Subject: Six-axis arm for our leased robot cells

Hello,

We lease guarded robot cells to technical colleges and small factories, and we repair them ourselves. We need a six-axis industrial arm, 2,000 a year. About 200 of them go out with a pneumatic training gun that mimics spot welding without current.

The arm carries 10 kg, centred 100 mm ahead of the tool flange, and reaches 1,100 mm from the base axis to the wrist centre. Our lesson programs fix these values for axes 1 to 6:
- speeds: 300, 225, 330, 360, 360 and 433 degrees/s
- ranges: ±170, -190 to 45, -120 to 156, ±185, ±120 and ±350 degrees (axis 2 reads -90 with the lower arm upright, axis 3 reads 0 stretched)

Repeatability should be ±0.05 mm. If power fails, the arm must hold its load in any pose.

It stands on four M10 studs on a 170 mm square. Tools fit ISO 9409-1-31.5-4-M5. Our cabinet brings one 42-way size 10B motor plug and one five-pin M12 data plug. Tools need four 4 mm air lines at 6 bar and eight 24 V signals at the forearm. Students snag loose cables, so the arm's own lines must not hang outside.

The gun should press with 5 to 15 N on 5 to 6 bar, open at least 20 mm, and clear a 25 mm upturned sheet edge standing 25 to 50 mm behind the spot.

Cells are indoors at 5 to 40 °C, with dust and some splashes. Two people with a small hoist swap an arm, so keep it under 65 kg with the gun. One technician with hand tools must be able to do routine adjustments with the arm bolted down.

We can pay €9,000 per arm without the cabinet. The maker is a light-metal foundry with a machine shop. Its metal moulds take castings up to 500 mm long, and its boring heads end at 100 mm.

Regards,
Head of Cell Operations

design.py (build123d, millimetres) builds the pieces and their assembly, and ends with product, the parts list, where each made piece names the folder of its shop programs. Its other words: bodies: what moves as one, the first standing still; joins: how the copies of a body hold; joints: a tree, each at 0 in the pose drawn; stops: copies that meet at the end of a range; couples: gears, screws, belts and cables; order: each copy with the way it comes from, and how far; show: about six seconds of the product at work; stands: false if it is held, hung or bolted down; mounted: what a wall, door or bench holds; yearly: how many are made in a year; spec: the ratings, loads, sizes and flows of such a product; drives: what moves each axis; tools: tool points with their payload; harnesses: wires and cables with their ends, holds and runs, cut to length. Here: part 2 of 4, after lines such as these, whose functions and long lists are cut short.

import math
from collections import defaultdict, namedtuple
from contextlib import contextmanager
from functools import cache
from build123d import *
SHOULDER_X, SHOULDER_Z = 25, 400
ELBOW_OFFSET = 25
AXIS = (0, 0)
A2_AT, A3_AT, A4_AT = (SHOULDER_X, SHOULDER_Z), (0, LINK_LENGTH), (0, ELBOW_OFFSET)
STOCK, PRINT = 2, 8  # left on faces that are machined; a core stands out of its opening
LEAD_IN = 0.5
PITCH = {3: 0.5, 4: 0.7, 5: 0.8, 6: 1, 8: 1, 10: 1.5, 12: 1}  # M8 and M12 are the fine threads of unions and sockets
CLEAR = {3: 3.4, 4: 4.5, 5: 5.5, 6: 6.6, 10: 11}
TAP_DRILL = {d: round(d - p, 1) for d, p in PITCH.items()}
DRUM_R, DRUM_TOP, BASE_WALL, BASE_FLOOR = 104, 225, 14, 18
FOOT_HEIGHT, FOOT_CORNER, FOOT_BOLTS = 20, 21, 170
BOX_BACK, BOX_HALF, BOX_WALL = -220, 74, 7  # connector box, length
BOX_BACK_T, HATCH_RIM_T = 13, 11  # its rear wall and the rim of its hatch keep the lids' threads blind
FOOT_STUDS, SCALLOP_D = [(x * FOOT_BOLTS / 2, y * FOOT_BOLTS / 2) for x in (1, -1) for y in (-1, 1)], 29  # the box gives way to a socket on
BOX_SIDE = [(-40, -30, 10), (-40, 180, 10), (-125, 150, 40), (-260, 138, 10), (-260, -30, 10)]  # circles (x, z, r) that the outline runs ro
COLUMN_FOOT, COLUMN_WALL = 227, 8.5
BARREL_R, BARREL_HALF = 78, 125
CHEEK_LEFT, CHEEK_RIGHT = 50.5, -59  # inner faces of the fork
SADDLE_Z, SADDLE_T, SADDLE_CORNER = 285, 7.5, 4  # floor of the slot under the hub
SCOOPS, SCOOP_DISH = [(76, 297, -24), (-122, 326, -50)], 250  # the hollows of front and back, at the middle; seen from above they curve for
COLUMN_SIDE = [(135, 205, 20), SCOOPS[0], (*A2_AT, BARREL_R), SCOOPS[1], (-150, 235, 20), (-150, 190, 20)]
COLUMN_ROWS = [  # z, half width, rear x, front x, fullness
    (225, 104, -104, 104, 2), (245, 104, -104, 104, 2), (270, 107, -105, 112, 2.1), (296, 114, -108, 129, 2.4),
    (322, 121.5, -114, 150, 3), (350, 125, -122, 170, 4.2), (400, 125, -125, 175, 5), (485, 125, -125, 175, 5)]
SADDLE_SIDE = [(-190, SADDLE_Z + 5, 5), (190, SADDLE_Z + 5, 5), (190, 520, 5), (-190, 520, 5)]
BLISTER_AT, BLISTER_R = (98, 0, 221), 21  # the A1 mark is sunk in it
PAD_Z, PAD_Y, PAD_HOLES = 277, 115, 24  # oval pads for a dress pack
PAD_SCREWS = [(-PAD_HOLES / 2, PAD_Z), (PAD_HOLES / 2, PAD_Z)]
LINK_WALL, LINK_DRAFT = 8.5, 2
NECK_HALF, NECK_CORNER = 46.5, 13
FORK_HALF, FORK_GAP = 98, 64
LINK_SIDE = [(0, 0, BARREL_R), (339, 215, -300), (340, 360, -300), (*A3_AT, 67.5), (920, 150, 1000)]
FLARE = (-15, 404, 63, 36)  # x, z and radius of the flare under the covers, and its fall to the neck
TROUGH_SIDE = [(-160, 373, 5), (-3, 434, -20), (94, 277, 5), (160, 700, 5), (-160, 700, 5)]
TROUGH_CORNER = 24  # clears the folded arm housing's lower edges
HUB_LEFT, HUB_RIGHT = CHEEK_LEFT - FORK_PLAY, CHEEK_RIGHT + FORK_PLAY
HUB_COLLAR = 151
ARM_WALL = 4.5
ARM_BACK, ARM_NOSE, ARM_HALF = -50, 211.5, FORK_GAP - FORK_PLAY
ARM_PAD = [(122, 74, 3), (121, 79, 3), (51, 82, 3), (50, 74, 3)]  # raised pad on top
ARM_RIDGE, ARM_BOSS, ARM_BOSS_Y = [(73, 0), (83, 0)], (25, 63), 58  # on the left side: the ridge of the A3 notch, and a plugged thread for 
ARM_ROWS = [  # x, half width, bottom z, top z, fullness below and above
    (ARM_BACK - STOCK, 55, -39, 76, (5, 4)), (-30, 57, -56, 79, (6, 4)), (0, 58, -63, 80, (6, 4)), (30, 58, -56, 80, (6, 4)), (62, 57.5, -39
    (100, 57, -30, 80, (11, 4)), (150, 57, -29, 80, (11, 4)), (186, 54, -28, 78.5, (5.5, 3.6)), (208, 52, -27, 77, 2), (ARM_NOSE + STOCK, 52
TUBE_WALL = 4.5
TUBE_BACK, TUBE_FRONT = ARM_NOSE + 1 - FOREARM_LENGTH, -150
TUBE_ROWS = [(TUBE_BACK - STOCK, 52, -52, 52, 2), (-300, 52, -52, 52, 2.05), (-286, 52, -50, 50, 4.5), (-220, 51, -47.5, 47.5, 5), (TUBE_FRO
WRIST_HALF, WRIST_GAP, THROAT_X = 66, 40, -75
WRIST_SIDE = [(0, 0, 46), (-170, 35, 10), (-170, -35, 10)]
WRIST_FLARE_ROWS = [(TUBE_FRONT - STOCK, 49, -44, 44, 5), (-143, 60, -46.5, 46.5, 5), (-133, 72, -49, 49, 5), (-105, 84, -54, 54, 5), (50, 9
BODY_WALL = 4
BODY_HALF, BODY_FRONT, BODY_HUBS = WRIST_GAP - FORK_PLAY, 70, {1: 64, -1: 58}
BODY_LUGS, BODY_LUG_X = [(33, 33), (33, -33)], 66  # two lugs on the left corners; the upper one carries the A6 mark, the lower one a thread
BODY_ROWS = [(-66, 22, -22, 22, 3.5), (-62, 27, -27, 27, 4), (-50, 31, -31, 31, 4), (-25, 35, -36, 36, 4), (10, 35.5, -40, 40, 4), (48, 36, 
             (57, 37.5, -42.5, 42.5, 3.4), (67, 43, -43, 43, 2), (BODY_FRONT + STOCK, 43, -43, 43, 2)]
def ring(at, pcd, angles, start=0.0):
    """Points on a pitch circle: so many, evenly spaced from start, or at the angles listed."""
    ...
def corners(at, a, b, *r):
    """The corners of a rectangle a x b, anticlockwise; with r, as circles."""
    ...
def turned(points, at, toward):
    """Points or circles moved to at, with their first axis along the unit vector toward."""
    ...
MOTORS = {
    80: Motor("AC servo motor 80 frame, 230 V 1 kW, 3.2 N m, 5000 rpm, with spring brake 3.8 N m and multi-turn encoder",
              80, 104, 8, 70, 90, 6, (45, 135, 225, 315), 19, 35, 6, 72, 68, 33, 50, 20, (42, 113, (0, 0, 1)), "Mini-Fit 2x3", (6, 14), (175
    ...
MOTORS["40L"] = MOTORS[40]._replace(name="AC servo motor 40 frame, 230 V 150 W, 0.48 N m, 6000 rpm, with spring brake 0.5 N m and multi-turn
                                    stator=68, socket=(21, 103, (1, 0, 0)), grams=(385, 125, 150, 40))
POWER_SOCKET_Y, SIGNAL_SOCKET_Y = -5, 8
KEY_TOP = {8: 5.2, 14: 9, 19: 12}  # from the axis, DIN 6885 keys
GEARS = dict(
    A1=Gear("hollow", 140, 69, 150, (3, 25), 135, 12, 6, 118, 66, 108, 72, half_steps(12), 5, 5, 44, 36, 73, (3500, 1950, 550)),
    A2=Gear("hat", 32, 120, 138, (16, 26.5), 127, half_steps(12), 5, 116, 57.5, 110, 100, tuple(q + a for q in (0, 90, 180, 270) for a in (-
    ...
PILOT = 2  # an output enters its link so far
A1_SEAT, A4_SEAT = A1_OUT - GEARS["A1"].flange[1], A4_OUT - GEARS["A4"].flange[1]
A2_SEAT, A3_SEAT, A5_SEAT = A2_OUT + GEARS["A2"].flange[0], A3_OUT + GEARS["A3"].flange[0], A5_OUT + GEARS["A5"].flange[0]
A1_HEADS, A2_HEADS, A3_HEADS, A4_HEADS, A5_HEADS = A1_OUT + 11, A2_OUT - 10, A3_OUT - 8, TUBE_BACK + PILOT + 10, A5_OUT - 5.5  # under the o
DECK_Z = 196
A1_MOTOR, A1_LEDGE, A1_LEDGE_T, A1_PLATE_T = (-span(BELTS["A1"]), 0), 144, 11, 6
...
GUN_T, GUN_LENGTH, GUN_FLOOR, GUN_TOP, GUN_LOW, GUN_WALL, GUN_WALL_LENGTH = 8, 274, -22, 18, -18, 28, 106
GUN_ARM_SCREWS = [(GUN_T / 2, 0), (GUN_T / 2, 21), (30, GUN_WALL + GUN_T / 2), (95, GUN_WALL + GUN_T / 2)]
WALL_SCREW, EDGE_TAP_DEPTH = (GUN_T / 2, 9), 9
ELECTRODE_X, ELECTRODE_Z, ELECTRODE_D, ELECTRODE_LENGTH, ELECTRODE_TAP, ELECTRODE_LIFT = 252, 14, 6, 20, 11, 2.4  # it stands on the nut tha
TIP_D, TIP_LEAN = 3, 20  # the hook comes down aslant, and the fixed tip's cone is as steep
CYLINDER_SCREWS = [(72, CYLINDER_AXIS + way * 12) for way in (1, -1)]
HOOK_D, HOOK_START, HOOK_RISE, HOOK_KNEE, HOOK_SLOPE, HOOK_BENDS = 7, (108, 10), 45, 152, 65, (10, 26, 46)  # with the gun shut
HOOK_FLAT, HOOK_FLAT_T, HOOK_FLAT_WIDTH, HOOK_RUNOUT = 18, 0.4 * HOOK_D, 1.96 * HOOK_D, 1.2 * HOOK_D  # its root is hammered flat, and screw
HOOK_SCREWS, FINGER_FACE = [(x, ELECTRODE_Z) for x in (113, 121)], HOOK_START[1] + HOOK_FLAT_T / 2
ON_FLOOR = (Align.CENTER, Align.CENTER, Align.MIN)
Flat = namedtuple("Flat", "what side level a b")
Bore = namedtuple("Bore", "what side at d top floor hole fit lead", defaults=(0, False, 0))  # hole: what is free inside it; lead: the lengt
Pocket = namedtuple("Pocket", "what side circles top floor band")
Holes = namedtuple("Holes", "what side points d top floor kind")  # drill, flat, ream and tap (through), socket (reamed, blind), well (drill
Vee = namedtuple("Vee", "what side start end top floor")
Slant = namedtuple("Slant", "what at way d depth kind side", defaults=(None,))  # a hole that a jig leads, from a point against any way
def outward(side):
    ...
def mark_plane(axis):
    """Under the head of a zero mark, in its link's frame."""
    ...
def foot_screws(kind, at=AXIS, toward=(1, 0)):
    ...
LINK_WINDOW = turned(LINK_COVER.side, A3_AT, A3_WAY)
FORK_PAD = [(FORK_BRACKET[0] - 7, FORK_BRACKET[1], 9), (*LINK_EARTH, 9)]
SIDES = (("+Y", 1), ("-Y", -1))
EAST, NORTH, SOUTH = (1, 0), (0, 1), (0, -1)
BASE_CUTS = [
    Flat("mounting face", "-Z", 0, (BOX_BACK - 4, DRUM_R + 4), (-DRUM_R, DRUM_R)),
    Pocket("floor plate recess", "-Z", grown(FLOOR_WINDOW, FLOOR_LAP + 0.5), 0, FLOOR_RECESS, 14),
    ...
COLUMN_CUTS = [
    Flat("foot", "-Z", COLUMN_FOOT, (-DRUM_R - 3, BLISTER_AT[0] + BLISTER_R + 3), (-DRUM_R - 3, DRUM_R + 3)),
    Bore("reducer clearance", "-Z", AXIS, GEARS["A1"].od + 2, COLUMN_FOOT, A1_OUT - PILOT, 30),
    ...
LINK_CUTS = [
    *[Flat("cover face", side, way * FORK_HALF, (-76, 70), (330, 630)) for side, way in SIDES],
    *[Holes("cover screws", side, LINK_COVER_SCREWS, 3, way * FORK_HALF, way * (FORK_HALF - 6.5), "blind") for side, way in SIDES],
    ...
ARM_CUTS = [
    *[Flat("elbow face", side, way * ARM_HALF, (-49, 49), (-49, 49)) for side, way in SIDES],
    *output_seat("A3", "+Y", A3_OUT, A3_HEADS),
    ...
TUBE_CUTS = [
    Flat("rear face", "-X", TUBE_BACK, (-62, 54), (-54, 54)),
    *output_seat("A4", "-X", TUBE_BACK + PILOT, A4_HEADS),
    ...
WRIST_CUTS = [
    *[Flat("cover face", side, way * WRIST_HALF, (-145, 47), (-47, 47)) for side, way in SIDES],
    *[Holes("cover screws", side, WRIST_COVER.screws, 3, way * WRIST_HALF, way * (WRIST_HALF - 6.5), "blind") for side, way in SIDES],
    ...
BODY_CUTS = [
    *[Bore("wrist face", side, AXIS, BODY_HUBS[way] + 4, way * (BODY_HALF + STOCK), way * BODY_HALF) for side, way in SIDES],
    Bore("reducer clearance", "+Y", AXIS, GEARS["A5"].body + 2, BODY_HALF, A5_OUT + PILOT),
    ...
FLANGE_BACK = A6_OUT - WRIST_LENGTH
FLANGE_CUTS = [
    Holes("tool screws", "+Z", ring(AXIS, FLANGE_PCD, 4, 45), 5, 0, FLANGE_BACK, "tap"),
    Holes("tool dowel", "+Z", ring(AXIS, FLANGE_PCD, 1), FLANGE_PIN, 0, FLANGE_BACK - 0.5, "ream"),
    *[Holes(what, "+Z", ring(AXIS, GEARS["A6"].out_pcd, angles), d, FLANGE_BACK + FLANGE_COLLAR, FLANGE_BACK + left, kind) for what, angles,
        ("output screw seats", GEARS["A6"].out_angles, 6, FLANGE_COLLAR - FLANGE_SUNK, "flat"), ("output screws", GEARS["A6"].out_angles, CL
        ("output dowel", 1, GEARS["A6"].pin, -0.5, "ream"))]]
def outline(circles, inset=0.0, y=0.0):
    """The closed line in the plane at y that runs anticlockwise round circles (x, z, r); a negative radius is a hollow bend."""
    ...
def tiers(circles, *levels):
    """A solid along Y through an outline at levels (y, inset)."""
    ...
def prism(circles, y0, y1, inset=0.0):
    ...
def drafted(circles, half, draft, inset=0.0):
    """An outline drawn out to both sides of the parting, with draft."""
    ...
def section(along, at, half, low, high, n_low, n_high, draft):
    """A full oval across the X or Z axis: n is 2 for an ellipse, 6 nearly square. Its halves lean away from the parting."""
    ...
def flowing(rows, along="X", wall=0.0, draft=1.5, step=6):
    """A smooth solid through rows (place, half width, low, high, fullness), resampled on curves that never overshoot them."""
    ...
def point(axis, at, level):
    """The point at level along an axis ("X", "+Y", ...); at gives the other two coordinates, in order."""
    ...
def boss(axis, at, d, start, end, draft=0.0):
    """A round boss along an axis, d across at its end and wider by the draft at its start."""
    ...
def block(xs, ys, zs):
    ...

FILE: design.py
def creases(shape, least=8):
    """The edges at which two faces meet at more than least degrees."""
    faces = defaultdict(list)
    for face in shape.faces():
        for edge in face.edges():
            faces[edge].append(face)
    return ShapeList(e for e, f in faces.items() if len(f) == 2 and f[0].normal_at(e @ 0.5).get_angle(f[1].normal_at(e @ 0.5)) > least)


def fork_gap(circles, y0, y1, corner, grow=0.0):
    """The room between two cheeks, rounded where its floor meets them. The outline's last two circles are its open top."""
    top = circles[-1][1]
    with BuildPart() as gap:
        add(prism(circles, y0, y1, -grow))
        add(block((circles[0][0] + 30, circles[-3][0] - 20), (y0 - 1, y1 + 1), (0, top - 20)), mode=Mode.INTERSECT)
        floor = [f for f in gap.faces() if f.normal_at().Z < -0.1]
        fillet([e for f in floor for e in f.edges() if e.bounding_box().size.Y < 0.01], corner + grow)
    return gap.part


def plug(axis, circles, start, end, inset=0.0):
    """A prism along any axis on the outline round circles."""
    low, high = sorted((start, end))
    if axis[-1] == "Y":
        return prism(circles, low, high, inset)
    return prism(circles, -high, -low, inset).rotate(*((Axis.Z, 90) if axis[-1] == "X" else (Axis.X, -90)))


def cored(cuts):
    """The bores that the cores form, each smaller by the machining stock."""
    return [boss(c.side, c.at, c.d - 2 * STOCK, c.floor + outward(c.side) * STOCK * (-1 if c.hole >= c.d - 2 * STOCK else 1), c.top + outward(c.side) * 9)
            for c in cuts if isinstance(c, Bore) and abs(c.top - c.floor) > 2 * STOCK]


def slot_outline(length, width):
    with BuildSketch() as slot:
        SlotCenterToCenter(length, width)
    return slot.wire()


def swept(cut):
    """The solids that one machining feature takes away."""
    if isinstance(cut, Slant):
        return [Plane(cut.at, z_dir=cut.way) * solid for solid in swept(Holes(cut.what, "+Z", [AXIS], cut.d, 0, -cut.depth, cut.kind))]
    side, way = cut.side, outward(cut.side)
    if isinstance(cut, Vee):
        start, end = point(side, cut.start, cut.floor), point(side, cut.end, cut.floor)
        plane = Plane((start + end) / 2, end - start, point(side, AXIS, way))
        return [Solid.make_loft([plane.offset(r) * slot_outline((end - start).length, 2 * r) for r in (0.02, 2 * NOTCH_DEPTH)], ruled=True)]
    if isinstance(cut, Flat):
        ranges = [(cut.a[0] - 1, cut.a[1] + 1), (cut.b[0] - 1, cut.b[1] + 1)]
        ranges.insert("XYZ".index(side[1]), sorted((cut.level, cut.level + way * 3 * STOCK)))
        return [block(*ranges)]
    if isinstance(cut, Pocket):
        return [plug(side, cut.circles, cut.floor, cut.top + way)]
    if isinstance(cut, Bore):
        mouth = [boss(side, cut.at, cut.d - 1, cut.top + way * 0.01, cut.top - way * (LEAD_IN + 0.5), 45)] if cut.fit else []
        if cut.lead:
            r, deep = cut.d / 2, abs(cut.top - cut.floor)
            flare = r + (cut.lead + 1) * math.tan(math.radians(SEAL_LEAD_ANGLE))
            return [Plane(point(side, cut.at, cut.top), z_dir=point(side, AXIS, way)) * spun((0, -deep), (r, -deep), (r, -cut.lead), (flare, 1), (0, 1))]
        return [boss(side, cut.at, cut.d, cut.floor, cut.top + way), *mouth]
    if cut.kind == "well":
        r, deep = cut.d / 2, abs(cut.top - cut.floor)
        return [Plane(point(side, at, cut.top), z_dir=point(side, AXIS, way)) * spun((0, -deep - 0.3 * cut.d), (r, -deep), (r, 1), (0, 1)) for at in cut.points]
    holes = [boss(side, at, cut.d, cut.floor, cut.top + way) for at in cut.points]
    if cut.kind == "blind":
        holes += [boss(side, at, TAP_DRILL[cut.d], cut.floor - way * 2 * PITCH[cut.d], cut.floor) for at in cut.points]
    if cut.kind == "socket":
        holes += [boss(side, at, 0, cut.floor, cut.floor - way * 0.3 * (cut.d - 0.2), 59) for at in cut.points]
    return holes


def casting(skin, room, cuts):
    """A link: its skin, less the cored room, less each machined face, seat and hole."""
    with BuildPart() as link:
        add(skin)
        add([room, *cored(cuts)], mode=Mode.SUBTRACT)
        for kind in (Flat, Pocket, Bore, Holes, (Vee, Slant)):
            if tools := [solid for cut in cuts if isinstance(cut, kind) for solid in swept(cut)]:
                add(tools, mode=Mode.SUBTRACT)
    return link.part


def flat_face(circles, inset=0.0):
    """The face in XY inside the outline round circles, looking up."""
    face = Face(outline(circles, inset)).rotate(Axis.X, -90)
    return face if face.normal_at().Z > 0 else -face


def spun(*points):
    """A turned body from its half section (r, z)."""
    return Solid.revolve(Face(Wire.make_polygon([(r, 0, z) for r, z in points])), 360, Axis.Z)


# ================================================================ skins and the rooms inside them
def mark_lug(axis, centre):
    """An ear on the rim of a cheek, flush with its inner face."""
    head, way = mark_plane(axis).origin, MARKS[axis].way[1]
    root = head + (point("Y", centre, head.Y) - head).normalized() * 11
    return tiers([(head.X, head.Z, MARK_LUG_R), (root.X, root.Z, MARK_LUG_R + 2)], (MARKS[axis].aim[1] + way * RIDGE_GAP, -0.4), (head.Y, 0))


def vee_ridge(axis, ends, height):
    level, way = MARKS[axis].aim[1], MARKS[axis].way[1]
    return tiers([(*at, 4) for at in ends], (level - way * height, -3), (level, 0))


def elbow_buffer_places():
    """The underside of each pad in the trough."""
    return [Pos(x, 0, z) * Rot(0, 90 - turn, 0) * Pos(0, 0, -BUFFER_T) for (x, z), turn in ELBOW_BUFFERS]


def scallops(wall=0.0):
    return [boss("Z", at, SCALLOP_D + 2 * wall, -PRINT, DRUM_TOP) for at in FOOT_STUDS if at[0] < 0]


@cache
def base_skin():
    edge = DRUM_R + 2
    foot = [(edge - 4, 0, 4), (edge - 4, FOOT_HEIGHT - 1, 4), (4 - edge, FOOT_HEIGHT - 1, 4), (4 - edge, 0, 4)]
    with BuildPart() as box:
        add(drafted(BOX_SIDE, BOX_HALF, 1.2))
        add(block((BOX_BACK - STOCK, -70), (-BOX_HALF, BOX_HALF), (-STOCK, DRUM_TOP)), mode=Mode.INTERSECT)
        fillet([e for e in box.edges() if abs(abs(e.center().Y) - BOX_HALF) < 0.01 and e.center().Z > 130], 14)
        add(scallops(), mode=Mode.SUBTRACT)
    with BuildPart() as skin:
        with BuildSketch(Plane.XY.offset(-STOCK)):
            RectangleRounded(2 * edge + 1, 2 * DRUM_R, FOOT_CORNER)
        extrude(amount=2 * FOOT_HEIGHT)
        add(drafted(foot, edge, 1.2), mode=Mode.INTERSECT)
        add(boss("Z", AXIS, 2 * DRUM_R - 1, -STOCK, DRUM_TOP + STOCK))
        add(box.part)
        turret = plug("Z", turned(HATCH, HATCH_AT, EAST), 150, HATCH_Z + 2 * STOCK, -1.2)
        add(turret & drafted(corners((HATCH_AT[0], HATCH_Z - 27.5), 78, 58, 1), BOX_HALF, 1.1))
    return skin.part


def column_side(y, wall):
    """The side outline at y, with a degree of draft."""
    circles = [(x + y * y / (2 * SCOOP_DISH) * ((x, z, r) in SCOOPS), z, r) for x, z, r in COLUMN_SIDE]
    return outline(circles, wall + abs(y) * math.tan(math.radians(1)), y)


def column_body(wall=0.0):
    with BuildPart() as body:
        add(flowing(COLUMN_ROWS, "Z", wall, draft=0, step=8))
        add(Solid.make_loft([column_side(k * (BARREL_HALF + 5) / 4, wall) for k in range(-4, 5)]), mode=Mode.INTERSECT)
    return body.part


@cache
def column_skin():
    with BuildPart() as pad:
        add(tiers([(*at, 11) for at in PAD_SCREWS], (PAD_Y - 18, -5), (PAD_Y, 0)))
        fillet(pad.faces().sort_by(Axis.Y)[-1].edges(), 2.5)
    with BuildPart() as blister:
        with Locations(BLISTER_AT):
            Sphere(BLISTER_R, rotation=(0, 0, 180))
        split(bisect_by=Plane.XY.offset(COLUMN_FOOT - STOCK))
    with BuildPart() as skin:
        add(column_body())
        fillet([e for e in creases(skin.part) if e.center().Z > COLUMN_FOOT], 6)
        add(fork_gap(SADDLE_SIDE, CHEEK_RIGHT, CHEEK_LEFT, SADDLE_CORNER), mode=Mode.SUBTRACT)
        fillet([e for e in creases(skin.part) if e.center().Z > COLUMN_FOOT], 3)
        add(blister.part)
        fillet([e for e in creases(skin.part) if e.center().Z > COLUMN_FOOT], 6)
        add([pad.part, pad.part.mirror(Plane.XZ), mark_lug("A2", A2_AT)])
    return skin.part


def link_body(wall=0.0):
    """Neck and fork before the trough is cut: the side outline, as wide as the neck below the flare."""
    x, z, r, fall = FLARE
    neck, wide = NECK_HALF - wall, FORK_HALF + 22
    slope = fall / (FORK_HALF - NECK_HALF)
    with BuildPart() as body:
        add(block((-100, 100), (-neck, neck), (-100, 700)))
        low = z - slope * FORK_HALF + wall / 4
        flare = [(x, low, r), (0, 760, 140)]
        add([Solid.extrude(Face(outline(flare, wall)), (0, side * (wide + 9), slope * (wide + 9))) for side in (1, -1)])
        add(drafted(LINK_SIDE, wide, LINK_DRAFT, wall), mode=Mode.INTERSECT)
        on_neck = lambda e: abs(abs(e.center().Y) - neck) < 0.01
        fillet([e for e in body.edges() if on_neck(e) and abs(e.center().X - x) < 20 and e.center().Z > 200], 22 + wall)
        fillet([e for e in creases(body.part) if abs(e.center().Y) < wide - 0.01], NECK_CORNER - wall)
    return body.part


@cache
def link_skin():
    half = FORK_HALF + STOCK
    with BuildPart() as skin:
        add(link_body())
        add(block((-100, 100), (-half, half), (-100, 700)), mode=Mode.INTERSECT)
        add(fork_gap(TROUGH_SIDE, -FORK_GAP, FORK_GAP, TROUGH_CORNER), mode=Mode.SUBTRACT)
        fillet([e for e in creases(skin.part) if abs(e.center().Y) < FORK_GAP + 1], 4)
        add(boss("Y", AXIS, 122, NECK_HALF - 1, HUB_LEFT + STOCK, 10))
        add(boss("Y", AXIS, HUB_COLLAR, -NECK_HALF + 14, HUB_RIGHT - STOCK, 1.5))
        add([mark_lug("A3", A3_AT), vee_ridge("A2", [(0, BARREL_R - 4), A2_VEE[1]], 11)])
        add([place * plug("Z", BUFFER_PAD, 0, BUFFER_T, -1) for place in elbow_buffer_places()], mode=Mode.SUBTRACT)
    return skin.part


def a4_mark_lug():
    """Its back slopes, square to the bush."""
    head, front = mark_plane("A4"), ARM_NOSE + 1.5
    back = lambda y: head.origin.X - (y - head.origin.Y) * head.z_dir.Y / head.z_dir.X
    return Solid.make_loft([outline(corners(((back(y) + front + more) / 2, ELBOW_OFFSET), front + more - back(y) - 2, 2 * (MARK_LUG_R + more) - 2, 1), y=y)
                            for y, more in ((-49, 0.4), (-65, 0))], ruled=True)


@cache
def arm_skin():
    with BuildPart() as skin:
        add(flowing(ARM_ROWS))
        add([boss("Y", AXIS, 92, side * 42, side * (ARM_HALF + STOCK), 3) for side in (1, -1)])
        add(drafted(ARM_PAD, 20, 3))
        add(vee_ridge("A3", ARM_RIDGE, 7))
        add(tiers(turned(BELT_LID, BELT_AT, EAST), (BELT_FACE + 14, -1), (BELT_FACE - STOCK, 0)))
        add([boss("Y", ARM_BOSS, 11, 42, ARM_BOSS_Y, 5), a4_mark_lug()])
    return skin.part


@cache
def tube_skin():
    with BuildPart() as skin:
        add(flowing(TUBE_ROWS, step=4))
        add(tiers(turned(AIR_PLATE, AIR_AT, EAST), (OUTLET_Y - 5, -2), (OUTLET_Y + STOCK, -1)))
        add(tiers(corners((TUBE_BACK + 2.5, 0), 4, 5, 1.5), (-49, -0.6), (MARKS["A4"].aim[1] - 4, 0)))  # carries the A4 vee
        add(boss("Y", M12_AT, 19, OUTLET_Y - 14, OUTLET_Y + STOCK, 4))
    return skin.part


@cache
def wrist_skin():
    with BuildPart() as throat:
        add(block((THROAT_X, 80), (-WRIST_GAP, WRIST_GAP), (-60, 60)))
        fillet(throat.edges().filter_by(Axis.Z), 7)
    with BuildPart() as skin:
        add(tiers(WRIST_SIDE, (0, 0), (WRIST_HALF + STOCK, 1.5)))
        add(throat.part, mode=Mode.SUBTRACT)
        fillet([e for e in creases(skin.part) if 1 < e.center().Y < WRIST_GAP + 1], 3)
        mirror(about=Plane.XZ)
        add(flowing(WRIST_FLARE_ROWS, step=5), mode=Mode.INTERSECT)
        add(mark_lug("A5", AXIS))
    return skin.part


@cache
def body_skin():
    with BuildPart() as skin:
        add(flowing(BODY_ROWS, step=3))
        add(drafted(corners((BODY_ROWS[0][0] + 101.2, 0), 200, 200, 1), 50, 1.2), mode=Mode.INTERSECT)
        add([boss("Y", AXIS, BODY_HUBS[side], side * 22, side * (BODY_HALF + STOCK), 3) for side in (1, -1)])
        add(vee_ridge("A5", A5_VEE, 3))
        for y, z in BODY_LUGS:
            add(tiers(corners((BODY_LUG_X - 7, z), 8, 3, 3), (y - 18, -0.5), (y + 3.5, 0), (y + 4.5, 1)))
    return skin.part


@cache
def base_room():
    with BuildPart() as room:
        add(boss("Z", AXIS, 2 * (DRUM_R - BASE_WALL), BASE_FLOOR, DECK_Z))
        fillet(room.edges().filter_by(GeomType.CIRCLE), 4)
        inner = BOX_HALF - BOX_WALL
        add(prism(BOX_SIDE, -inner, inner, BOX_WALL) & block((BOX_BACK + BOX_BACK_T, -50), (-inner, inner), (BASE_FLOOR, DECK_Z)))
        add(scallops(BOX_WALL), mode=Mode.SUBTRACT)
        add([block((A1_MOTOR[0] - 57, A1_MOTOR[0] - 17), ys, (A1_LEDGE - STOCK, A1_LEDGE + A1_LEDGE_T + STOCK)) for ys in ((36, 80), (-80, -36))], mode=Mode.SUBTRACT)
        add(plug("Z", turned(HATCH, HATCH_AT, EAST), HATCH_Z - HATCH_RIM_T, HATCH_Z), mode=Mode.SUBTRACT)
        add(plug("Z", turned(HATCH_WINDOW, HATCH_AT, EAST), 160, HATCH_Z + PRINT))
        add([plug("Y", corners((STOP_R + 5, STOP_FLOOR + 6), 24, 12, 8), -36, 36),
             plug("Y", corners((STOP_R + 5, STOP_FLOOR - STOP_SEAT / 2), 24, STOP_SEAT, 8), -19, 19)], mode=Mode.SUBTRACT)
        add([plug("Z", [(*at, STOP_SHANK / 2 - STOCK) for at in STOP_PLACES], STOP_FLOOR + STOCK, DRUM_TOP),
             boss("Z", (STOP_R, 0), STOP_SHANK - 3 * STOCK, STOP_FLOOR - STOP_SEAT + STOCK, A1_SEAT)])
        add(plug("Z", FLOOR_WINDOW, -PRINT, BASE_FLOOR + 1))
        add(plug("X", PANEL_WINDOW, BOX_BACK - PRINT, BOX_BACK + BOX_BACK_T + 1))
    return room.part


@cache
def column_room():
    with BuildPart() as room:
        add(column_body(COLUMN_WALL))
        add([fork_gap(SADDLE_SIDE, CHEEK_RIGHT - 7, CHEEK_LEFT + 9, SADDLE_CORNER, SADDLE_T),
             boss("Y", A2_AT, 150, TRUNNIONS["A2"].seat - STOCK, A2_SEAT + STOCK),
             boss("Z", AXIS, 2 * DRUM_R, DRUM_TOP - 5, COLUMN_FOOT + 9),
             plug("Z", [(-STOP_R, 0, 16), (-DRUM_R, 0, 18)], DRUM_TOP, SADDLE_Z),
             *[plug("Z", [(x, y, 4), (1.4 * x, y, 5)], APRON_SEAT - 9, SADDLE_Z) for x, y in APRON_SCREWS],
             boss("Z", AXIS, 140, DRUM_TOP, A1_HEADS + STOCK, 45)], mode=Mode.SUBTRACT)
        add(boss("Z", AXIS, SADDLE_WINDOW, A1_HEADS + 10, SADDLE_Z + 10))
    return room.part


@cache
def link_room():
    inner = FORK_HALF - 9
    with BuildPart() as room:
        add(link_body(LINK_WALL))
        add(block((-100, 100), (-inner, inner), (-100, 700)), mode=Mode.INTERSECT)
        add([fork_gap(TROUGH_SIDE, -FORK_GAP - 6.5, FORK_GAP + 6.5, TROUGH_CORNER, LINK_WALL),
             boss("Y", A3_AT, 126, TRUNNIONS["A3"].seat - STOCK, A3_SEAT + STOCK),
             prism(FORK_PAD, FORK_PAD_Y - STOCK, -FORK_GAP + 8),
             boss("Y", AXIS, 118, NECK_HALF, A2_HEADS - STOCK, 15),
             block((-100, 100), (A3_LEDGE - 8, A3_LEDGE + STOCK), (300, A3_MOTOR[1] + 44))], mode=Mode.SUBTRACT)
        for z in (130, 230):  # ring ribs in the neck
            add(block((-100, 100), (-60, 60), (z - 2.5, z + 2.5)) - plug("Z", corners((-18, 0), 54, 34, 16), z - 3, z + 3), mode=Mode.SUBTRACT)
        eye, (thick, wide) = turned(BRIDGE_EYE, BRIDGE_AT, EAST), BRIDGE_BAR
        add(prism(eye, -wide / 2, wide / 2, -thick) - prism(eye, -wide, wide), mode=Mode.SUBTRACT)
        add([prism(LINK_WINDOW, way * (inner - 1), way * (FORK_HALF + 2 * STOCK), LINK_RIM) for _, way in SIDES])
        add([prism(turned(window, A3_MOTOR, A3_WAY), A3_LEDGE - 9, A3_LEDGE + 3) for window in (corners(AXIS, 56, 53, 5), corners((-30, 0), 10, 22, 3))])
        add(prism(turned(A3_MOTOR_ROOM, A3_MOTOR, A3_WAY), -A3_MOTOR_ROOM_HALF, A3_MOTOR_ROOM_HALF))
        add(boss("Y", AXIS, TRUNNIONS["A2"].od - 5, HUB_RIGHT, -30))
    return room.part


@cache
def arm_room():
    with BuildPart() as room:
        add(flowing([(ARM_BACK - PRINT, 54.5, -31, 75, (5, 4)), (-30, 57, -54.5, 79, (6, 4)), *ARM_ROWS[2:]], wall=ARM_WALL))
        add([block((A4_SEAT - 10, 230), (-70, 70), (-50, 100)),
             boss("Y", AXIS, 68, ARM_HALF, A3_HEADS - STOCK, 24), boss("Y", AXIS, 86, -ARM_HALF, -46, 8),
             boss("Y", A4_DRAW, 9, ARM_HALF, A4_WALL, 3),
             *[plug("X", [(*at, 5.5), (*root, 3)], A4_LEDGE - STOCK, A4_LEDGE + A4_LEDGE_T) for at, root in zip(A4_CLAMPS, A4_WEBS)],
             *[boss("Y", at, 9, BELT_FACE, BELT_FACE + 11) for at in turned(BELT_SCREWS, BELT_AT, EAST)],
             *[plug("X", [(y, z, 4.5), (y, z + math.copysign(30, z), 7)], ARM_BACK - 10, ARM_BACK + 11) for y, z in ARM_COVER_SCREWS]], mode=Mode.SUBTRACT)
        add(boss("Y", AXIS, TRUNNIONS["A3"].od - 5, -ARM_HALF, -40))
        add(prism(turned(BELT_WINDOW, BELT_AT, EAST), BELT_FACE - 2 * STOCK, -40))
    return room.part


@cache
def tube_room():
    with BuildPart() as room:
        add(flowing(TUBE_ROWS, wall=TUBE_WALL, step=4))
        add(block((A4_HEADS + STOCK, TUBE_FRONT - 11), (-60, 60), (-60, 60)), mode=Mode.INTERSECT)
        add(boss("X", AXIS, 64, TUBE_FRONT - 12, TUBE_FRONT + 2 * STOCK))
        add(boss("X", AXIS, 14, TUBE_BACK - 2 * STOCK, A4_HEADS + 5))
    return room.part

@cache
def wrist_room():
    with BuildPart() as room:
        add(block((WRIST_HEADS + 1, THROAT_X - 5.5), (-42.5, 42.5), (-39, 39)))
        fillet(room.edges().filter_by(Axis.X), 8)
        add([block((x, THROAT_X), (-17.5, 17.5), sorted((way * z, way * WEDGE_SEAT))) for _, way in SIDES  # behind the buffers
             for x, z in ((-100, WEDGE_SEAT - 8), (-84.5, WEDGE_FLOOR - 4.5))], mode=Mode.SUBTRACT)
        add(prism(WRIST_COVER.side, A5_FLOOR, WRIST_HALF + 2 * STOCK, WRIST_RIM))
        add(block((TUBE_FRONT, A5_MOTOR[0] + 21), (A5_FLOOR - 1, A5_LEDGE + STOCK), (-50, 50)), mode=Mode.SUBTRACT)
        add(prism(corners((A5_MOTOR[0] + 31, 0), 24, 22, 4), TRUNNIONS["A5"].seat + 1.5, -A5_FLOOR))  # room for the motor's plugs
        add(prism(WRIST_COVER.side, TRUNNIONS["A5"].seat - STOCK, -WRIST_HALF - 2 * STOCK, WRIST_RIM))
        add(prism(corners(A5_MOTOR, 38, 37, 3), 40, A5_LEDGE + 3))
        add([boss("Y", at, 11, -WRIST_GAP - 3, face - STOCK) for at, face in (CHEEK_CLIP, CHEEK_EARTH)], mode=Mode.SUBTRACT)
        add(prism(corners(A5_MOTOR, 16, 40, 14), -40, -A5_FLOOR - 1))
        add(boss("X", AXIS, 58, TUBE_FRONT - 2 * STOCK, WRIST_HEADS + 2))
    return room.part


@cache
def body_room():
    with BuildPart() as room:
        add(flowing([(-61, *BODY_ROWS[1][1:]), *BODY_ROWS[2:6]], wall=BODY_WALL))
        add([boss("Y", AXIS, 48, BODY_HALF, A5_HEADS - STOCK, 50), boss("Y", AXIS, 58, -BODY_HALF, WRIST_LEDGE, 10),
             prism(corners((POST_PLATE_SCREWS[0][0] + 3, 0), 6, 14, 5), -BODY_HALF, WRIST_LEDGE)], mode=Mode.SUBTRACT)
        add(boss("Y", AXIS, TRUNNIONS["A5"].od - 5, -BODY_HALF, -20))
    return room.part


# ================================================================ castings
def make_base():
    return casting(base_skin(), base_room(), BASE_CUTS)


def make_rotating_column():
    return casting(column_skin(), column_room(), COLUMN_CUTS)


def make_link_arm():
    return casting(link_skin(), link_room(), LINK_CUTS)


def make_arm_housing():
    return casting(arm_skin(), arm_room(), ARM_CUTS)


def make_forearm_tube():
    return casting(tube_skin(), tube_room(), TUBE_CUTS)


def make_wrist_housing():
    return casting(wrist_skin(), wrist_room(), WRIST_CUTS)


def make_wrist_body():
    return casting(body_skin(), body_room(), BODY_CUTS)


# ================================================================ mouldings: each is its outside, less screw wells, less the hollow
Moulding = namedtuple("Moulding", "outside wells hollow")


def wells(axis, points, base, seat, top):
    way = math.copysign(1, top - base)
    return [solid for at in points for solid in (boss(axis, at, WELL_D, top + way, seat, 1), boss(axis, at, CLEAR[3], seat + way, base, 0.6))]


def dome(cover, wall=0.0):
    """A crowned lid along Y; with a wall, the hollow under it."""
    rim, top = cover.rim - wall, cover.height - wall
    with BuildPart() as lid:
        add(tiers(cover.side, (0, wall), (rim, wall + rim / 16), (top, cover.slope)))
        fillet(lid.edges().filter_by_position(Axis.Y, top - 0.01, top + 0.01), 25)
        fillet(lid.edges().filter_by_position(Axis.Y, rim - 0.01, rim + 0.01), cover.edge - wall)
    return lid.part


@cache
def side_cover(which):
    cover = dict(link=LINK_COVER, wrist=WRIST_COVER)[which]
    with BuildPart() as hollow:
        add(dome(cover, COVER_WALL))
        for at in cover.screws:  # each boss runs out into the wall
            x, z, _ = flat_face(cover.side).outer_wire().closest_points(at)[0]
            add(tiers([(*at, WELL_D / 2 + 1.5), (x, z, WELL_D / 2 + 0.5)], (-1, 0), (cover.height, -0.35)), mode=Mode.SUBTRACT)
    with BuildPart() as outside:
        add(dome(cover))
        add([boss("Y", at, SPACER_D, 0, -GASKET_GAP, 1) for at in cover.screws])
    return Moulding(outside.part, wells("Y", cover.screws, -GASKET_GAP, cover.seat, cover.height), hollow.part)


@cache
def arm_cover():
    back = ARM_COVER_ROWS[0][0]
    with BuildPart() as hollow:
        add(flowing([(at + shift, *sizes) for (at, *sizes), shift in zip(ARM_COVER_ROWS, (COVER_WALL, 1.5, 0.5, 0))], wall=COVER_WALL, step=4))
        add([boss("X", at, WELL_D + 3.6, back, ARM_BACK + 1, 1) for at in ARM_COVER_SCREWS], mode=Mode.SUBTRACT)
    with BuildPart() as outside:
        add(flowing(ARM_COVER_ROWS, step=4))
        add([boss("X", at, SPACER_D, ARM_BACK, ARM_BACK + GASKET_GAP, 1) for at in ARM_COVER_SCREWS])
    return Moulding(outside.part, wells("X", ARM_COVER_SCREWS, ARM_BACK + GASKET_GAP, ARM_BACK - ARM_COVER_SEAT, back), hollow.part)


@cache
def shoulder_cap():
    screws = ring(AXIS, CAP_PCD, 4, 45)
    with BuildPart() as outside:
        add(spun((0, 0), (CAP_GLAND / 2, 0), (CAP_GLAND / 2, CAP_STEP), (CAP_D / 2, CAP_STEP), (CAP_D / 2 - 0.1, CAP_HEIGHT), (0, CAP_HEIGHT)))
        fillet(outside.edges().filter_by(GeomType.CIRCLE).sort_by(Axis.Z)[-1], 0.8)
    with BuildPart() as hollow:
        Cone(CAP_D / 2 - CAP_WALL, CAP_D / 2 - CAP_WALL - 0.2, CAP_HEIGHT - CAP_WALL, align=ON_FLOOR)
        fillet(hollow.edges().sort_by(Axis.Z)[-1], 1)
        add([boss("Z", at, WELL_D + 3.2, CAP_HEIGHT, -1, 1) for at in screws], mode=Mode.SUBTRACT)
    return Moulding(outside.part, wells("Z", screws, 0, CAP_SEAT, CAP_HEIGHT), hollow.part)


@cache
def wrist_buffer():
    """The core forms the step that lies on the seat and in the recess."""
    with BuildPart() as outside:
        add(plug("Z", WEDGE_HEAD, WEDGE_FLOOR, WEDGE_TOP))
        with BuildSketch(Plane.XZ):
            Polygon((-100, WEDGE_FLOOR), *WEDGE_FACE, (-100, WEDGE_TOP), align=None)
        extrude(amount=WRIST_GAP, both=True, mode=Mode.INTERSECT)
    with BuildPart() as hollow:
        add(outside.part)
        split(bisect_by=Plane.XY.offset(WEDGE_SEAT), keep=Keep.BOTTOM)
        add(plug("Z", WEDGE_LEG, WEDGE_FLOOR, WEDGE_SEAT), mode=Mode.SUBTRACT)
    return Moulding(outside.part, [boss("Z", at, CLEAR[4], WEDGE_TOP + 1, WEDGE_SEAT) for at in WEDGE_SCREWS], hollow.part)


def under_the_roof(wall=0.0):
    """Each side of the roof lies in a plane that touches the link arm's hub."""
    return [Pos(SHOULDER_X, 0, SHOULDER_Z) * Rot(0, 90 - turn, 0) * block((-150, 150), (-60, 60), (-200, -BARREL_R - wall)) for turn in SHOULDER_ROOF]


@cache
def shoulder_buffer():
    with BuildPart() as outside:
        add(block(SHOULDER_BLOCK, (CHEEK_RIGHT + SADDLE_CORNER, CHEEK_LEFT - SADDLE_CORNER), (SADDLE_Z, SHOULDER_Z)))
        for limit in under_the_roof():
            add(limit, mode=Mode.INTERSECT)
        fillet(outside.edges().filter_by(Axis.Y).sort_by(Axis.Z)[-1], 12)
        add(plug("Z", APRON, APRON_SEAT, SADDLE_Z))
    with BuildPart() as hollow:
        add([boss("Z", at, SHOULDER_CELL_D, APRON_SEAT, SHOULDER_Z - BARREL_R, 1) for at in SHOULDER_CELLS])
        for limit in under_the_roof(SHOULDER_WALL):
            add(limit, mode=Mode.INTERSECT)
    return Moulding(outside.part, [boss("Z", at, CLEAR[3], SADDLE_Z + 1, APRON_SEAT) for at in APRON_SCREWS], hollow.part)


def moulded(moulding):
    with BuildPart() as shot:
        add(moulding.outside)
        if moulding.wells:
            add(moulding.wells, mode=Mode.SUBTRACT)
        add(moulding.hollow, mode=Mode.SUBTRACT)
    return shot.part


def make_link_cover():
    return moulded(side_cover("link"))


def make_wrist_cover():
    return moulded(side_cover("wrist"))


def make_arm_cover():
    return moulded(arm_cover())


def make_shoulder_cap():
    with BuildPart() as cap:
        add(moulded(shoulder_cap()))
        with Locations(CAP_JACKS):
            Hole(2)
    return cap.part


def make_shoulder_buffer():
    return moulded(shoulder_buffer())


def make_wrist_buffer():
    return moulded(wrist_buffer())


# ================================================================ flat and bent pieces
Plate = namedtuple("Plate", "side t holes taps slots", defaults=((), (), ()))  # holes, taps and slots: (diameter, points)
motor_holes = lambda size: dict(holes=[(MOTORS[size].pilot + 0.2, [AXIS])], taps=[(MOTORS[size].screw, ring(AXIS, MOTORS[size].pcd, MOTORS[size].angles))])
PLATES = dict(
    a1=Plate(A1_PLATE, A1_PLATE_T, motor_holes(80)["holes"], [*motor_holes(80)["taps"], (5, A1_POSTS), (6, A1_CLAMPS)]),
    a3=Plate(A3_PLATE, A3_PLATE_T, **motor_holes(60), slots=[(CLEAR[4], A3_SLOTS)]),
    a5=Plate(A5_PLATE, A5_PLATE_T, **motor_holes(40), slots=[(CLEAR[3], A5_SLOTS)]),
    floor=Plate([(x, y, r + FLOOR_LAP) for x, y, r in FLOOR_WINDOW], FLOOR_T, [(CLEAR[4], FLOOR_SCREWS)]),
    air=Plate(AIR_PLATE, AIR_PLATE_T, [(CLEAR[3], AIR_SCREWS)], [(8, AIR_PORTS)]),
    post=Plate(POST_PLATE, POST_PLATE_T, taps=[(3, POST_PLATE_SCREWS), (4, [WRIST_POST_AT])]),
    belt=Plate(BELT_LID, LID_T, [(CLEAR[3], BELT_SCREWS)]),
    hatch=Plate(HATCH, LID_T, [(CLEAR[3], HATCH_SCREWS)]),
    panel=Plate(PANEL, PANEL_T, [(CLEAR[4], PANEL_SCREWS)],
                [(12, [X31_AT, X32_AT]), (8, PANEL_UNIONS), (4, [*PANEL_EARTHS, *corners(X30_AT, *X30_SCREWS)]), (3, corners(BOARD_AT, *BOARD_HOLES))]))
A1_TAB_THREAD = Holes("draw screw", "-X", [(A1_DRAW[0], A1_DRAW[1] - A1_LEDGE + A1_PLATE_T)], 4, A1_TAB, A1_TAB + A1_PLATE_T, "tap")
A4_TAB_HOLE = Holes("draw screw", "+X", [(A4_DRAW[1] - A4_MOTOR[1], A4_DRAW[0] - A4_FACE)], CLEAR[4], A4_TAB - A4_MOTOR[0], A4_TAB - A4_MOTOR[0] - A4_BRACKET_T, "drill")


def plate(sizes):
    with BuildPart() as flat:
        with BuildSketch():
            add(flat_face(sizes.side))
            for d, points in (*sizes.holes, *sizes.taps):
                with Locations(points):
                    Circle(d / 2, mode=Mode.SUBTRACT)
            for d, points in sizes.slots:
                with Locations(points):
                    SlotCenterToCenter(SLOT_TRAVEL, d, mode=Mode.SUBTRACT)
        extrude(amount=sizes.t, dir=(0, 0, 1))
    return flat.part


def make_a1_motor_plate():
    t, (width, height) = A1_PLATE_T, A1_TAB_SIZE
    with BuildPart() as carrier:
        add(plate(PLATES["a1"]))
        extrude(angle_section(3 * t, height, t).moved(Pos(A1_TAB, 0, 0) * Rot(0, 0, 180)), amount=width / 2, both=True)
        add(swept(A1_TAB_THREAD), mode=Mode.SUBTRACT)
    return carrier.part


def make_a3_motor_plate():
    return plate(PLATES["a3"])


def make_a5_motor_plate():
    return plate(PLATES["a5"])


def make_floor_plate():
    return plate(PLATES["floor"])


def make_air_plate():
    return plate(PLATES["air"])


def make_belt_lid():
    return plate(PLATES["belt"])


def make_hatch_lid():
    return plate(PLATES["hatch"])


def make_elbow_buffer():
    return plate(Plate(BUFFER_PAD, BUFFER_T))


def make_connector_plate():
    with BuildPart() as panel:
        add(plate(PLATES["panel"]))
        with BuildSketch():
            with Locations(X30_AT):
                RectangleRounded(*X30_CUT)
        extrude(amount=PANEL_T, mode=Mode.SUBTRACT)
    return panel.part


def gasket(cover, rim):
    with BuildPart() as seal:
        with BuildSketch():
            add(flat_face(cover.side, 0.1))
            add(flat_face(cover.side, rim + 1.5), mode=Mode.SUBTRACT)
            with Locations(cover.screws):
                Circle(SPACER_D / 2 + 0.1, mode=Mode.SUBTRACT)
        extrude(amount=GASKET_T, dir=(0, 0, 1))
    return seal.part


def make_link_gasket():
    return gasket(LINK_COVER, LINK_RIM)


def make_wrist_gasket():
    return gasket(WRIST_COVER, WRIST_RIM)


def make_arm_gasket():
    _, half, low, high, fullness = ARM_COVER_ROWS[-1]
    rim = lambda inset: Plane.YZ.to_local_coords(Face(section("X", 0, half - inset, low + inset, high - inset, *fullness, 1.5)))
    with BuildPart() as seal:
        with BuildSketch():
            add(rim(0.3))
            add(rim(ARM_WALL), mode=Mode.SUBTRACT)
            with Locations([(y, z + math.copysign(1.5, z)) for y, z in ARM_COVER_SCREWS]):  # its ears hang on the cover's spacers
                SlotCenterToCenter(3, 12, rotation=90)
            with Locations(ARM_COVER_SCREWS):
                Circle(SPACER_D / 2 + 0.1, mode=Mode.SUBTRACT)
        extrude(amount=GASKET_T, dir=(0, 0, 1))
    return seal.part


def flat_gasket(lid, window):
    with BuildPart() as seal:
        add(plate(Plate(lid.side, FLAT_T, lid.holes)))
        extrude(window, FLAT_T, (0, 0, 1), mode=Mode.SUBTRACT)
    return seal.part


def make_floor_gasket():
    return flat_gasket(PLATES["floor"], flat_face(FLOOR_WINDOW))


def make_connector_gasket():
    return flat_gasket(PLATES["panel"], flat_face(PANEL_WINDOW))


def make_belt_gasket():
    return flat_gasket(PLATES["belt"], flat_face(BELT_WINDOW))


def make_hatch_gasket():
    return flat_gasket(PLATES["hatch"], flat_face(HATCH_WINDOW))


def make_air_gasket():
    return flat_gasket(PLATES["air"], flat_face(AIR_WINDOW))


def angle_section(length, height, t):
    """An L in XZ: one leg on z = 0 from x = -length to the corner at the origin, the other upright; bent to an inside radius of t."""
    with BuildSketch(Plane.XZ) as bent:
        Polygon((-length, 0), (0, 0), (0, height), (-t, height), (-t, t), (-length, t), align=None)
        fillet(bent.vertices().sort_by_distance((0, 0, 0))[0], 2 * t)
        fillet(bent.vertices().sort_by_distance((-t, t, 0))[0], t)
    return bent.sketch


def cable_bracket(kind):
    """The foot's two screws lie on y. The tongue is notched for a tie."""
    b, (back, wide, deep) = BRACKETS[kind], TIE_NOTCH
    rise = b.height / 2 if b.tip else b.height
    with BuildPart() as bracket:
        with BuildSketch():
            SlotCenterToCenter(b.pitch, b.foot, rotation=90)
        extrude(amount=b.t)
        extrude(angle_section(b.reach, rise, b.t).moved(Pos(b.reach, 0, 0)), amount=b.width / 2, both=True)
        if b.tip:
            extrude(angle_section(b.tip - b.reach + b.t, rise, b.t).moved(Pos(b.reach - b.t, 0, b.height) * Rot(0, 180, 0)), amount=b.width / 2, both=True)
        with Locations(foot_screws(kind)):
            Hole(CLEAR[b.screw] / 2)
        with Locations([(b.tip - back, y, b.height) if b.tip else (b.reach, y, b.height - back) for y in (-b.width / 2, b.width / 2)]):
            Box(wide, 2 * deep, wide, mode=Mode.SUBTRACT)
    return bracket.part


def make_stepped_cable_bracket():
    return cable_bracket("Stepped")


def make_tube_cable_bracket():
    return cable_bracket("Tube")


def make_post_plate():
    return plate(PLATES["post"])


def a4_bracket_web(tongue=0.0):
    """The bracket's motor face, about the motor's axis, up to the bend or with a tongue beyond it; x is the arm's y."""
    bend, low, high = A4_TAB - 2 * A4_BRACKET_T, A4_DRAW[1] - A4_TAB_SIZE[0] / 2, A4_DRAW[1] + A4_TAB_SIZE[0] / 2
    tab = [(bend - 2, low - 4), (bend - 2, low), (bend + tongue, low), (bend + tongue, high), (bend - 2, high), (bend - 2, high + 3)]
    with BuildSketch() as web:
        Polygon((46, low - 4), *tab, (41, high + 3), (41, 55), (37, 58.5), (29, 58.5), (15, 48), (15, 21), (4, 10), (-11, -8), (-11, -19), (4, -20.5), (30, -20.5), (46, -9), align=None)
        with Locations(A4_MOTOR):
            Circle(MOTORS[40].pilot / 2 + 0.1, mode=Mode.SUBTRACT)
        with Locations([(y - sum(A4_TRAVEL) / 2, z) for y, z in A4_CLAMPS]):
            SlotCenterToCenter(A4_TRAVEL[1] - A4_TRAVEL[0], CLEAR[4], mode=Mode.SUBTRACT)
    return web.sketch.moved(Pos(-A4_MOTOR[0], -A4_MOTOR[1]))


def make_a4_motor_bracket():
    t, motor, (width, height) = A4_BRACKET_T, MOTORS[40], A4_TAB_SIZE
    with BuildPart() as bracket:
        extrude(a4_bracket_web(), amount=t)
        corner = Pos(A4_TAB - A4_MOTOR[0], A4_DRAW[1] - A4_MOTOR[1], t) * Rot(180, 0, 0)
        extrude(angle_section(2 * t + 1, height, t).moved(corner), amount=width / 2, both=True)
        with Locations(ring(AXIS, motor.pcd, 2, 45)):
            Hole(motor.screw / 2)
        add(swept(A4_TAB_HOLE), mode=Mode.SUBTRACT)
    return bracket.part


# ================================================================ turned pieces
def trunnion_profile(axis):
    """From the flange's back at z = 0; the journal is g6, so that the bearing floats on it and the reducer alone locates the link."""
    t = TRUNNIONS[axis]
    r, end = t.d / 2 - 0.01, t.flange + t.link + t.width - t.seat
    return [(t.flange_d / 2, 0), (t.flange_d / 2, t.flange), (r, t.flange), (r, end - 0.8), (r - 0.8, end)]


def trunnion_holes(axis):
    """For the screws, and at A2 for the earth stud, seen from the journal."""
    t = TRUNNIONS[axis]
    return ring(AXIS, t.pcd, [-turn for turn in t.angles + (EARTH_TURN,) * (axis == "A2")])


def trunnion(axis):
    t, outside = TRUNNIONS[axis], trunnion_profile(axis)
    with BuildPart() as pin:
        add(spun(*outside, (t.bore / 2 + 1, outside[-1][1]), (t.bore / 2, outside[-1][1] - 1), (t.bore / 2, 2), (t.bore / 2 + 2, 0)))
        with Locations(trunnion_holes(axis)):
            Hole(CLEAR[4] / 2)
        if axis == "A2":  # for the cap's posts
            with Locations(ring(AXIS, CAP_PCD, 4, CAP_TURNS[-1])):
                Hole(1.5)
    return pin.part


def make_a2_trunnion():
    return trunnion("A2")


def make_a3_trunnion():
    return trunnion("A3")


def make_a5_trunnion():
    return trunnion("A5")


def a1_sleeve():
    """Lines the reducer's spinning bore. Its collar is shut in between the output and the link; its nose is centred in the link, and flared for the harness."""
    d, bore, collar, back, nose = SLEEVES["A1"]
    pilot, lean = d / 2 - 0.1, math.tan(math.radians(SLEEVE_DRAFT))
    with BuildPart() as outside:
        add(spun((0, -back), (d / 2 - back * lean, -back), (d / 2, 0), (collar / 2, 0), (collar / 2, SLEEVE_COLLAR), (pilot, SLEEVE_COLLAR),
                 (pilot, nose - 0.4), (pilot - 0.4, nose), (0, nose)))
        fillet(outside.edges().filter_by(GeomType.CIRCLE).filter_by_position(Axis.Z, -0.1, SLEEVE_RECESS).sort_by(SortBy.RADIUS)[:2], SLEEVE_ROOT)
    return Moulding(outside.part, [], spun((0, -back), (bore / 2 - back * lean, -back), (bore / 2 + nose * lean, nose - 3), (bore / 2 + 1, nose), (0, nose)))


def make_a1_sleeve():
    return moulded(a1_sleeve())


def make_a4_sleeve():
    """Turned, as draft would narrow it: the harness fills 49 % of its bore."""
    d, bore, collar, back, nose = SLEEVES["A4"]
    with BuildPart() as liner:
        add([boss("Z", AXIS, d - SLEEVE_PLAY, -back, nose), boss("Z", AXIS, collar, 0, SLEEVE_COLLAR)])
        Hole(bore / 2)
        chamfer(liner.edges().filter_by(GeomType.CIRCLE).group_by(SortBy.RADIUS)[0], LEAD_IN)
    return liner.part


def make_a6_motor_flange():
    """The motor's pilot enters its bore from one side, the reducer's from the other."""
    motor = MOTORS[40]
    with BuildPart() as flange:
        Cylinder(GEARS["A6"].body / 2 - 0.5, A6_FLANGE_T, align=ON_FLOOR)
        Hole(motor.pilot / 2)
        chamfer(flange.edges().filter_by(GeomType.CIRCLE), LEAD_IN)
        with Locations(ring(AXIS, motor.pcd, motor.angles)):
            Hole(motor.screw / 2)
        with PolarLocations(A6_FLANGE_PCD / 2, 4):
            Hole(CLEAR[3] / 2)
    return flange.part


def make_tool_flange():
    """ISO 9409-1-31.5-4-M5, its face on z = 0."""
    gear, back, c = GEARS["A6"], FLANGE_BACK, LEAD_IN
    bore, pilot, spigot = FLANGE_BORE / 2, FLANGE_D / 2, FLANGE_SPIGOT / 2 - 0.01
    with BuildPart() as flange:
        add(spun((0, -FLANGE_BORE_DEPTH), (bore, -FLANGE_BORE_DEPTH), (bore, -c), (bore + c, 0), (pilot - c, 0), (pilot, -c), (pilot, back + FLANGE_COLLAR),
                 (gear.out_d / 2, back + FLANGE_COLLAR), (gear.out_d / 2, back), (spigot, back), (spigot, back - PILOT + c), (spigot - c, back - PILOT), (0, back - PILOT)))
        for cut in FLANGE_CUTS:
            add(swept(cut), mode=Mode.SUBTRACT)
    return flange.part


def mark_shank():
    r = MARK_D / 2 + 0.012
    return [(r - LEAD_IN, -MARK_DEPTH), (r, LEAD_IN - MARK_DEPTH), (r, 0), (MARK_HEAD[0] / 2, 0)]


def make_zero_mark():
    """A bush: its thread holds the zeroing gauge, and its reamed bore guides the gauge's pin."""
    (d, high), (screw, deep) = MARK_HEAD, MARK_THREAD
    with BuildPart() as mark:
        add(spun((0, -MARK_DEPTH), *mark_shank(), (d / 2, high - LEAD_IN), (d / 2 - LEAD_IN, high), (0, high)))
        add(swept(Holes("gauge thread", "+Z", [AXIS], screw, high, high - deep, "blind")), mode=Mode.SUBTRACT)
        Hole(MARK_BORE / 2)
    return mark.part


def dog_profile():
    """From the head's top to the foot, which stands on z = 0."""
    head, shank, foot = STOP_PIN / 2, STOP_SHANK / 2 - 0.05, STOP_FLOOR - STOP_SEAT
    return [(head - 1, DRUM_TOP - foot), (head, DRUM_TOP - 1 - foot), (head, A1_SEAT + 1.5 - foot), (shank, A1_SEAT - 1.5 - foot), (shank, 1), (shank - 1, 0)]


def make_stop_dog():
    with BuildPart() as dog:
        add(spun((0, dog_profile()[0][1]), *dog_profile(), (0, 0)))
    return dog.part


def make_position_board():
    with BuildPart() as board:
        Box(*BOARD_SIZE, BOARD_T, align=ON_FLOOR)
        fillet(board.edges().filter_by(Axis.Z), BOARD_CORNER)
        with GridLocations(*BOARD_HOLES, 2, 2):
            Hole(1.6)
    return board.part


# ================================================================ the welding gun
GUN_PLATES = dict(
    back=Plate(corners(((GUN_FLOOR + GUN_TOP) / 2, (GUN_LOW + GUN_WALL) / 2), GUN_TOP - GUN_FLOOR - 2, GUN_WALL - GUN_LOW - 2, 1), GUN_T,
               [(CLEAR[5], ring(AXIS, FLANGE_PCD, 4, 45)), (FLANGE_PIN + 0.2, [(0, FLANGE_PCD / 2)])]),
    wall=Plate(corners((GUN_WALL_LENGTH / 2, (GUN_FLOOR + GUN_TOP) / 2), GUN_WALL_LENGTH - 2, GUN_TOP - GUN_FLOOR - 2, 1), GUN_T, [(CLEAR[4], [*CYLINDER_SCREWS, WALL_SCREW])]),
    arm=Plate([(1, GUN_LOW + 1, 1), (20, GUN_LOW + 5, 5), (72, -10, -10), (GUN_LENGTH - 3, ELECTRODE_Z - 11, 3), (GUN_LENGTH - 3, ELECTRODE_Z + 11, 3),
               (GUN_WALL_LENGTH, GUN_WALL + GUN_T - 10, 10), (1, GUN_WALL + GUN_T - 1, 1)], GUN_T, [(CLEAR[4], GUN_ARM_SCREWS), (CLEAR[3], [(ELECTRODE_X, ELECTRODE_Z)])]))
EDGE_TAPS = dict(back=[Holes("arm screws", "-X", [(z, x) for x, z in GUN_ARM_SCREWS[:2]], 4, GUN_FLOOR, GUN_FLOOR + EDGE_TAP_DEPTH, "blind"),
                       Holes("wall screw", "+Y", [(WALL_SCREW[1], GUN_T / 2)], 4, GUN_WALL, GUN_WALL - EDGE_TAP_DEPTH, "blind")],
                 wall=[Holes("arm screws", "-Y", [(x, GUN_T / 2) for x, _ in GUN_ARM_SCREWS[2:]], 4, GUN_FLOOR, GUN_FLOOR + EDGE_TAP_DEPTH, "blind")], arm=[])


def gun_plate(which):
    with BuildPart() as flat:
        add(plate(GUN_PLATES[which]))
        for cut in EDGE_TAPS[which]:
            add(swept(cut), mode=Mode.SUBTRACT)
    return flat.part


def make_gun_back():
    return gun_plate("back")


def make_gun_wall():
    return gun_plate("wall")


def make_gun_arm():
    return gun_plate("arm")


def on_the_tip(r):
    """The point (r, z) of the fixed electrode's cone."""
    return r, ELECTRODE_LENGTH - (r - TIP_D / 2) * math.tan(math.radians(TIP_LEAN))


def make_fixed_electrode():
    r = ELECTRODE_D / 2
    with BuildPart() as tip:
        add(spun((1.5, 0), (r, 0), on_the_tip(r), on_the_tip(TIP_D / 2), (0, ELECTRODE_LENGTH),
                 (0, ELECTRODE_TAP + 1.5), (1.25, ELECTRODE_TAP + 1.5), (1.25, ELECTRODE_TAP), (1.5, ELECTRODE_TAP)))
    return tip.part


def hook_corners():
    (x, y), (reach, low) = HOOK_START, (ELECTRODE_X - TIP_D / 2, GUN_FLOOR + ELECTRODE_LIFT + ELECTRODE_LENGTH)
    climb, fall = (HOOK_RISE - y) / math.tan(math.radians(HOOK_SLOPE)), (HOOK_RISE - low) * math.tan(math.radians(TIP_LEAN))
    return [(x, y), (HOOK_KNEE, y), (HOOK_KNEE + climb, HOOK_RISE), (reach - fall, HOOK_RISE), (reach, low)]

def make_hook_electrode():
    """Hard-drawn rod, bent cold: 10 N at the tip stress its flat by 100 of 250 MPa."""
    points, root = hook_corners(), Plane((*HOOK_START, 0), (0, 1, 0), (1, 0, 0))
    shank = root.offset(HOOK_FLAT + HOOK_RUNOUT)
    with BuildPart() as hook:
        with BuildLine() as path:
            Polyline(shank.origin, *points[1:])
            for at, radius in zip(points[1:], HOOK_BENDS):
                fillet(path.vertices().sort_by_distance((*at, 0))[0], radius)
        with BuildSketch(shank):
            Circle(HOOK_D / 2)
        sweep(path=path.wire())
        flat = Wire.make_polygon(corners(AXIS, HOOK_FLAT_T, HOOK_FLAT_WIDTH))
        quarters = Wire([Edge.make_circle(HOOK_D / 2, start_angle=turn - 45, end_angle=turn + 45) for turn in range(0, 360, 90)])
        add(Solid.make_loft([root * flat, root.offset(HOOK_FLAT) * flat, shank * quarters], ruled=True))
        add([boss("Y", (x, 0), CLEAR[3], FINGER_FACE - HOOK_FLAT_T, FINGER_FACE) for x, _ in HOOK_SCREWS], mode=Mode.SUBTRACT)
    return hook.part


# ================================================================ bought units
def keyed(d, z0, z1, play=0.0):
    """A shaft with its key on x, or the bore for it."""
    key = next(m.key for m in MOTORS.values() if m.shaft == d)
    return [boss("Z", AXIS, d, z0, z1), block((0, KEY_TOP[d] + play), (-key / 2, key / 2), (z0, z1))]


def motor_sockets(m, root):
    """The sockets for power and encoder, standing out from the radius root."""
    r, depth, (radial, _, _) = m.socket
    widths = ((POWER_SOCKET_Y, 12 if radial else 15), (SIGNAL_SOCKET_Y, 9))
    if radial:
        return [block((root - 5, r), (y - w / 2, y + w / 2), (-depth - 4, -depth + 4)) for y, w in widths]
    return [block((root - 5, r + 6), (y - w / 2, y + w / 2), (-depth - 10, -depth)) for y, w in widths]


def make_motor_stator(size):
    m = MOTORS[size]
    with BuildPart() as case:
        with BuildSketch():
            Rectangle(m.square, m.square)
            Circle(m.corner / 2, mode=Mode.INTERSECT)
            with Locations(ring(AXIS, m.pcd, m.angles)):
                Circle(CLEAR[m.screw] / 2, mode=Mode.SUBTRACT)
        extrude(amount=-m.stator)
        with BuildSketch(Plane.XY.offset(-m.flange)):  # the corners are cut away for the screws
            with PolarLocations(m.pcd / 2 + m.screw, 4, 45):
                SlotCenterToCenter(2 * m.screw, 2 * m.screw)
        extrude(amount=-m.stator, mode=Mode.SUBTRACT)
        add(spun((0, 0), (m.pilot / 2, 0), (m.pilot / 2, 2), (m.pilot / 2 - LEAD_IN, 2.5), (0, 2.5)))
        if m.socket[1] < m.stator:
            add(motor_sockets(m, m.square / 2))
        add([boss("Z", AXIS, 0.5 * m.square + 1, -m.stator + 5, -m.flange), boss("Z", AXIS, m.shaft + 0.1, -m.stator, 3)], mode=Mode.SUBTRACT)
    return case.part


def make_motor_rotor(size):
    m = MOTORS[size]
    disc = -m.stator - m.brake + 6
    with BuildPart() as rotor:
        add(boss("Z", AXIS, m.shaft, disc, m.shaft_l))
        add(keyed(m.shaft, m.shaft_l * 0.4, m.shaft_l - 1))
        add(boss("Z", AXIS, 0.5 * m.square, -m.stator + 5.2, -m.flange - 0.2))  # magnets
        add(boss("Z", AXIS, m.brake_d - 9, disc, disc + 3))  # brake disc
        add(boss("Z", AXIS, 5, disc - 13, disc))
        add(boss("Z", AXIS, m.encoder_d - 12, disc - 13, disc - 12))  # code disc
        add(boss("Z", AXIS, m.centre[0], m.shaft_l - m.centre[1], m.shaft_l), mode=Mode.SUBTRACT)
    return rotor.part


def make_motor_brake(size):
    m = MOTORS[size]
    r, top, low = m.brake_d / 2, -m.stator, -m.stator - m.brake
    with BuildPart() as brake:
        add(spun((m.shaft / 2 + 1, top), (r, top), (r, low + 1), (r - 1, low), (4, low), (4, low + 5.7), (r - 3.5, low + 5.7), (r - 3.5, low + 9.3), (m.shaft / 2 + 1, low + 9.3)))
    return brake.part
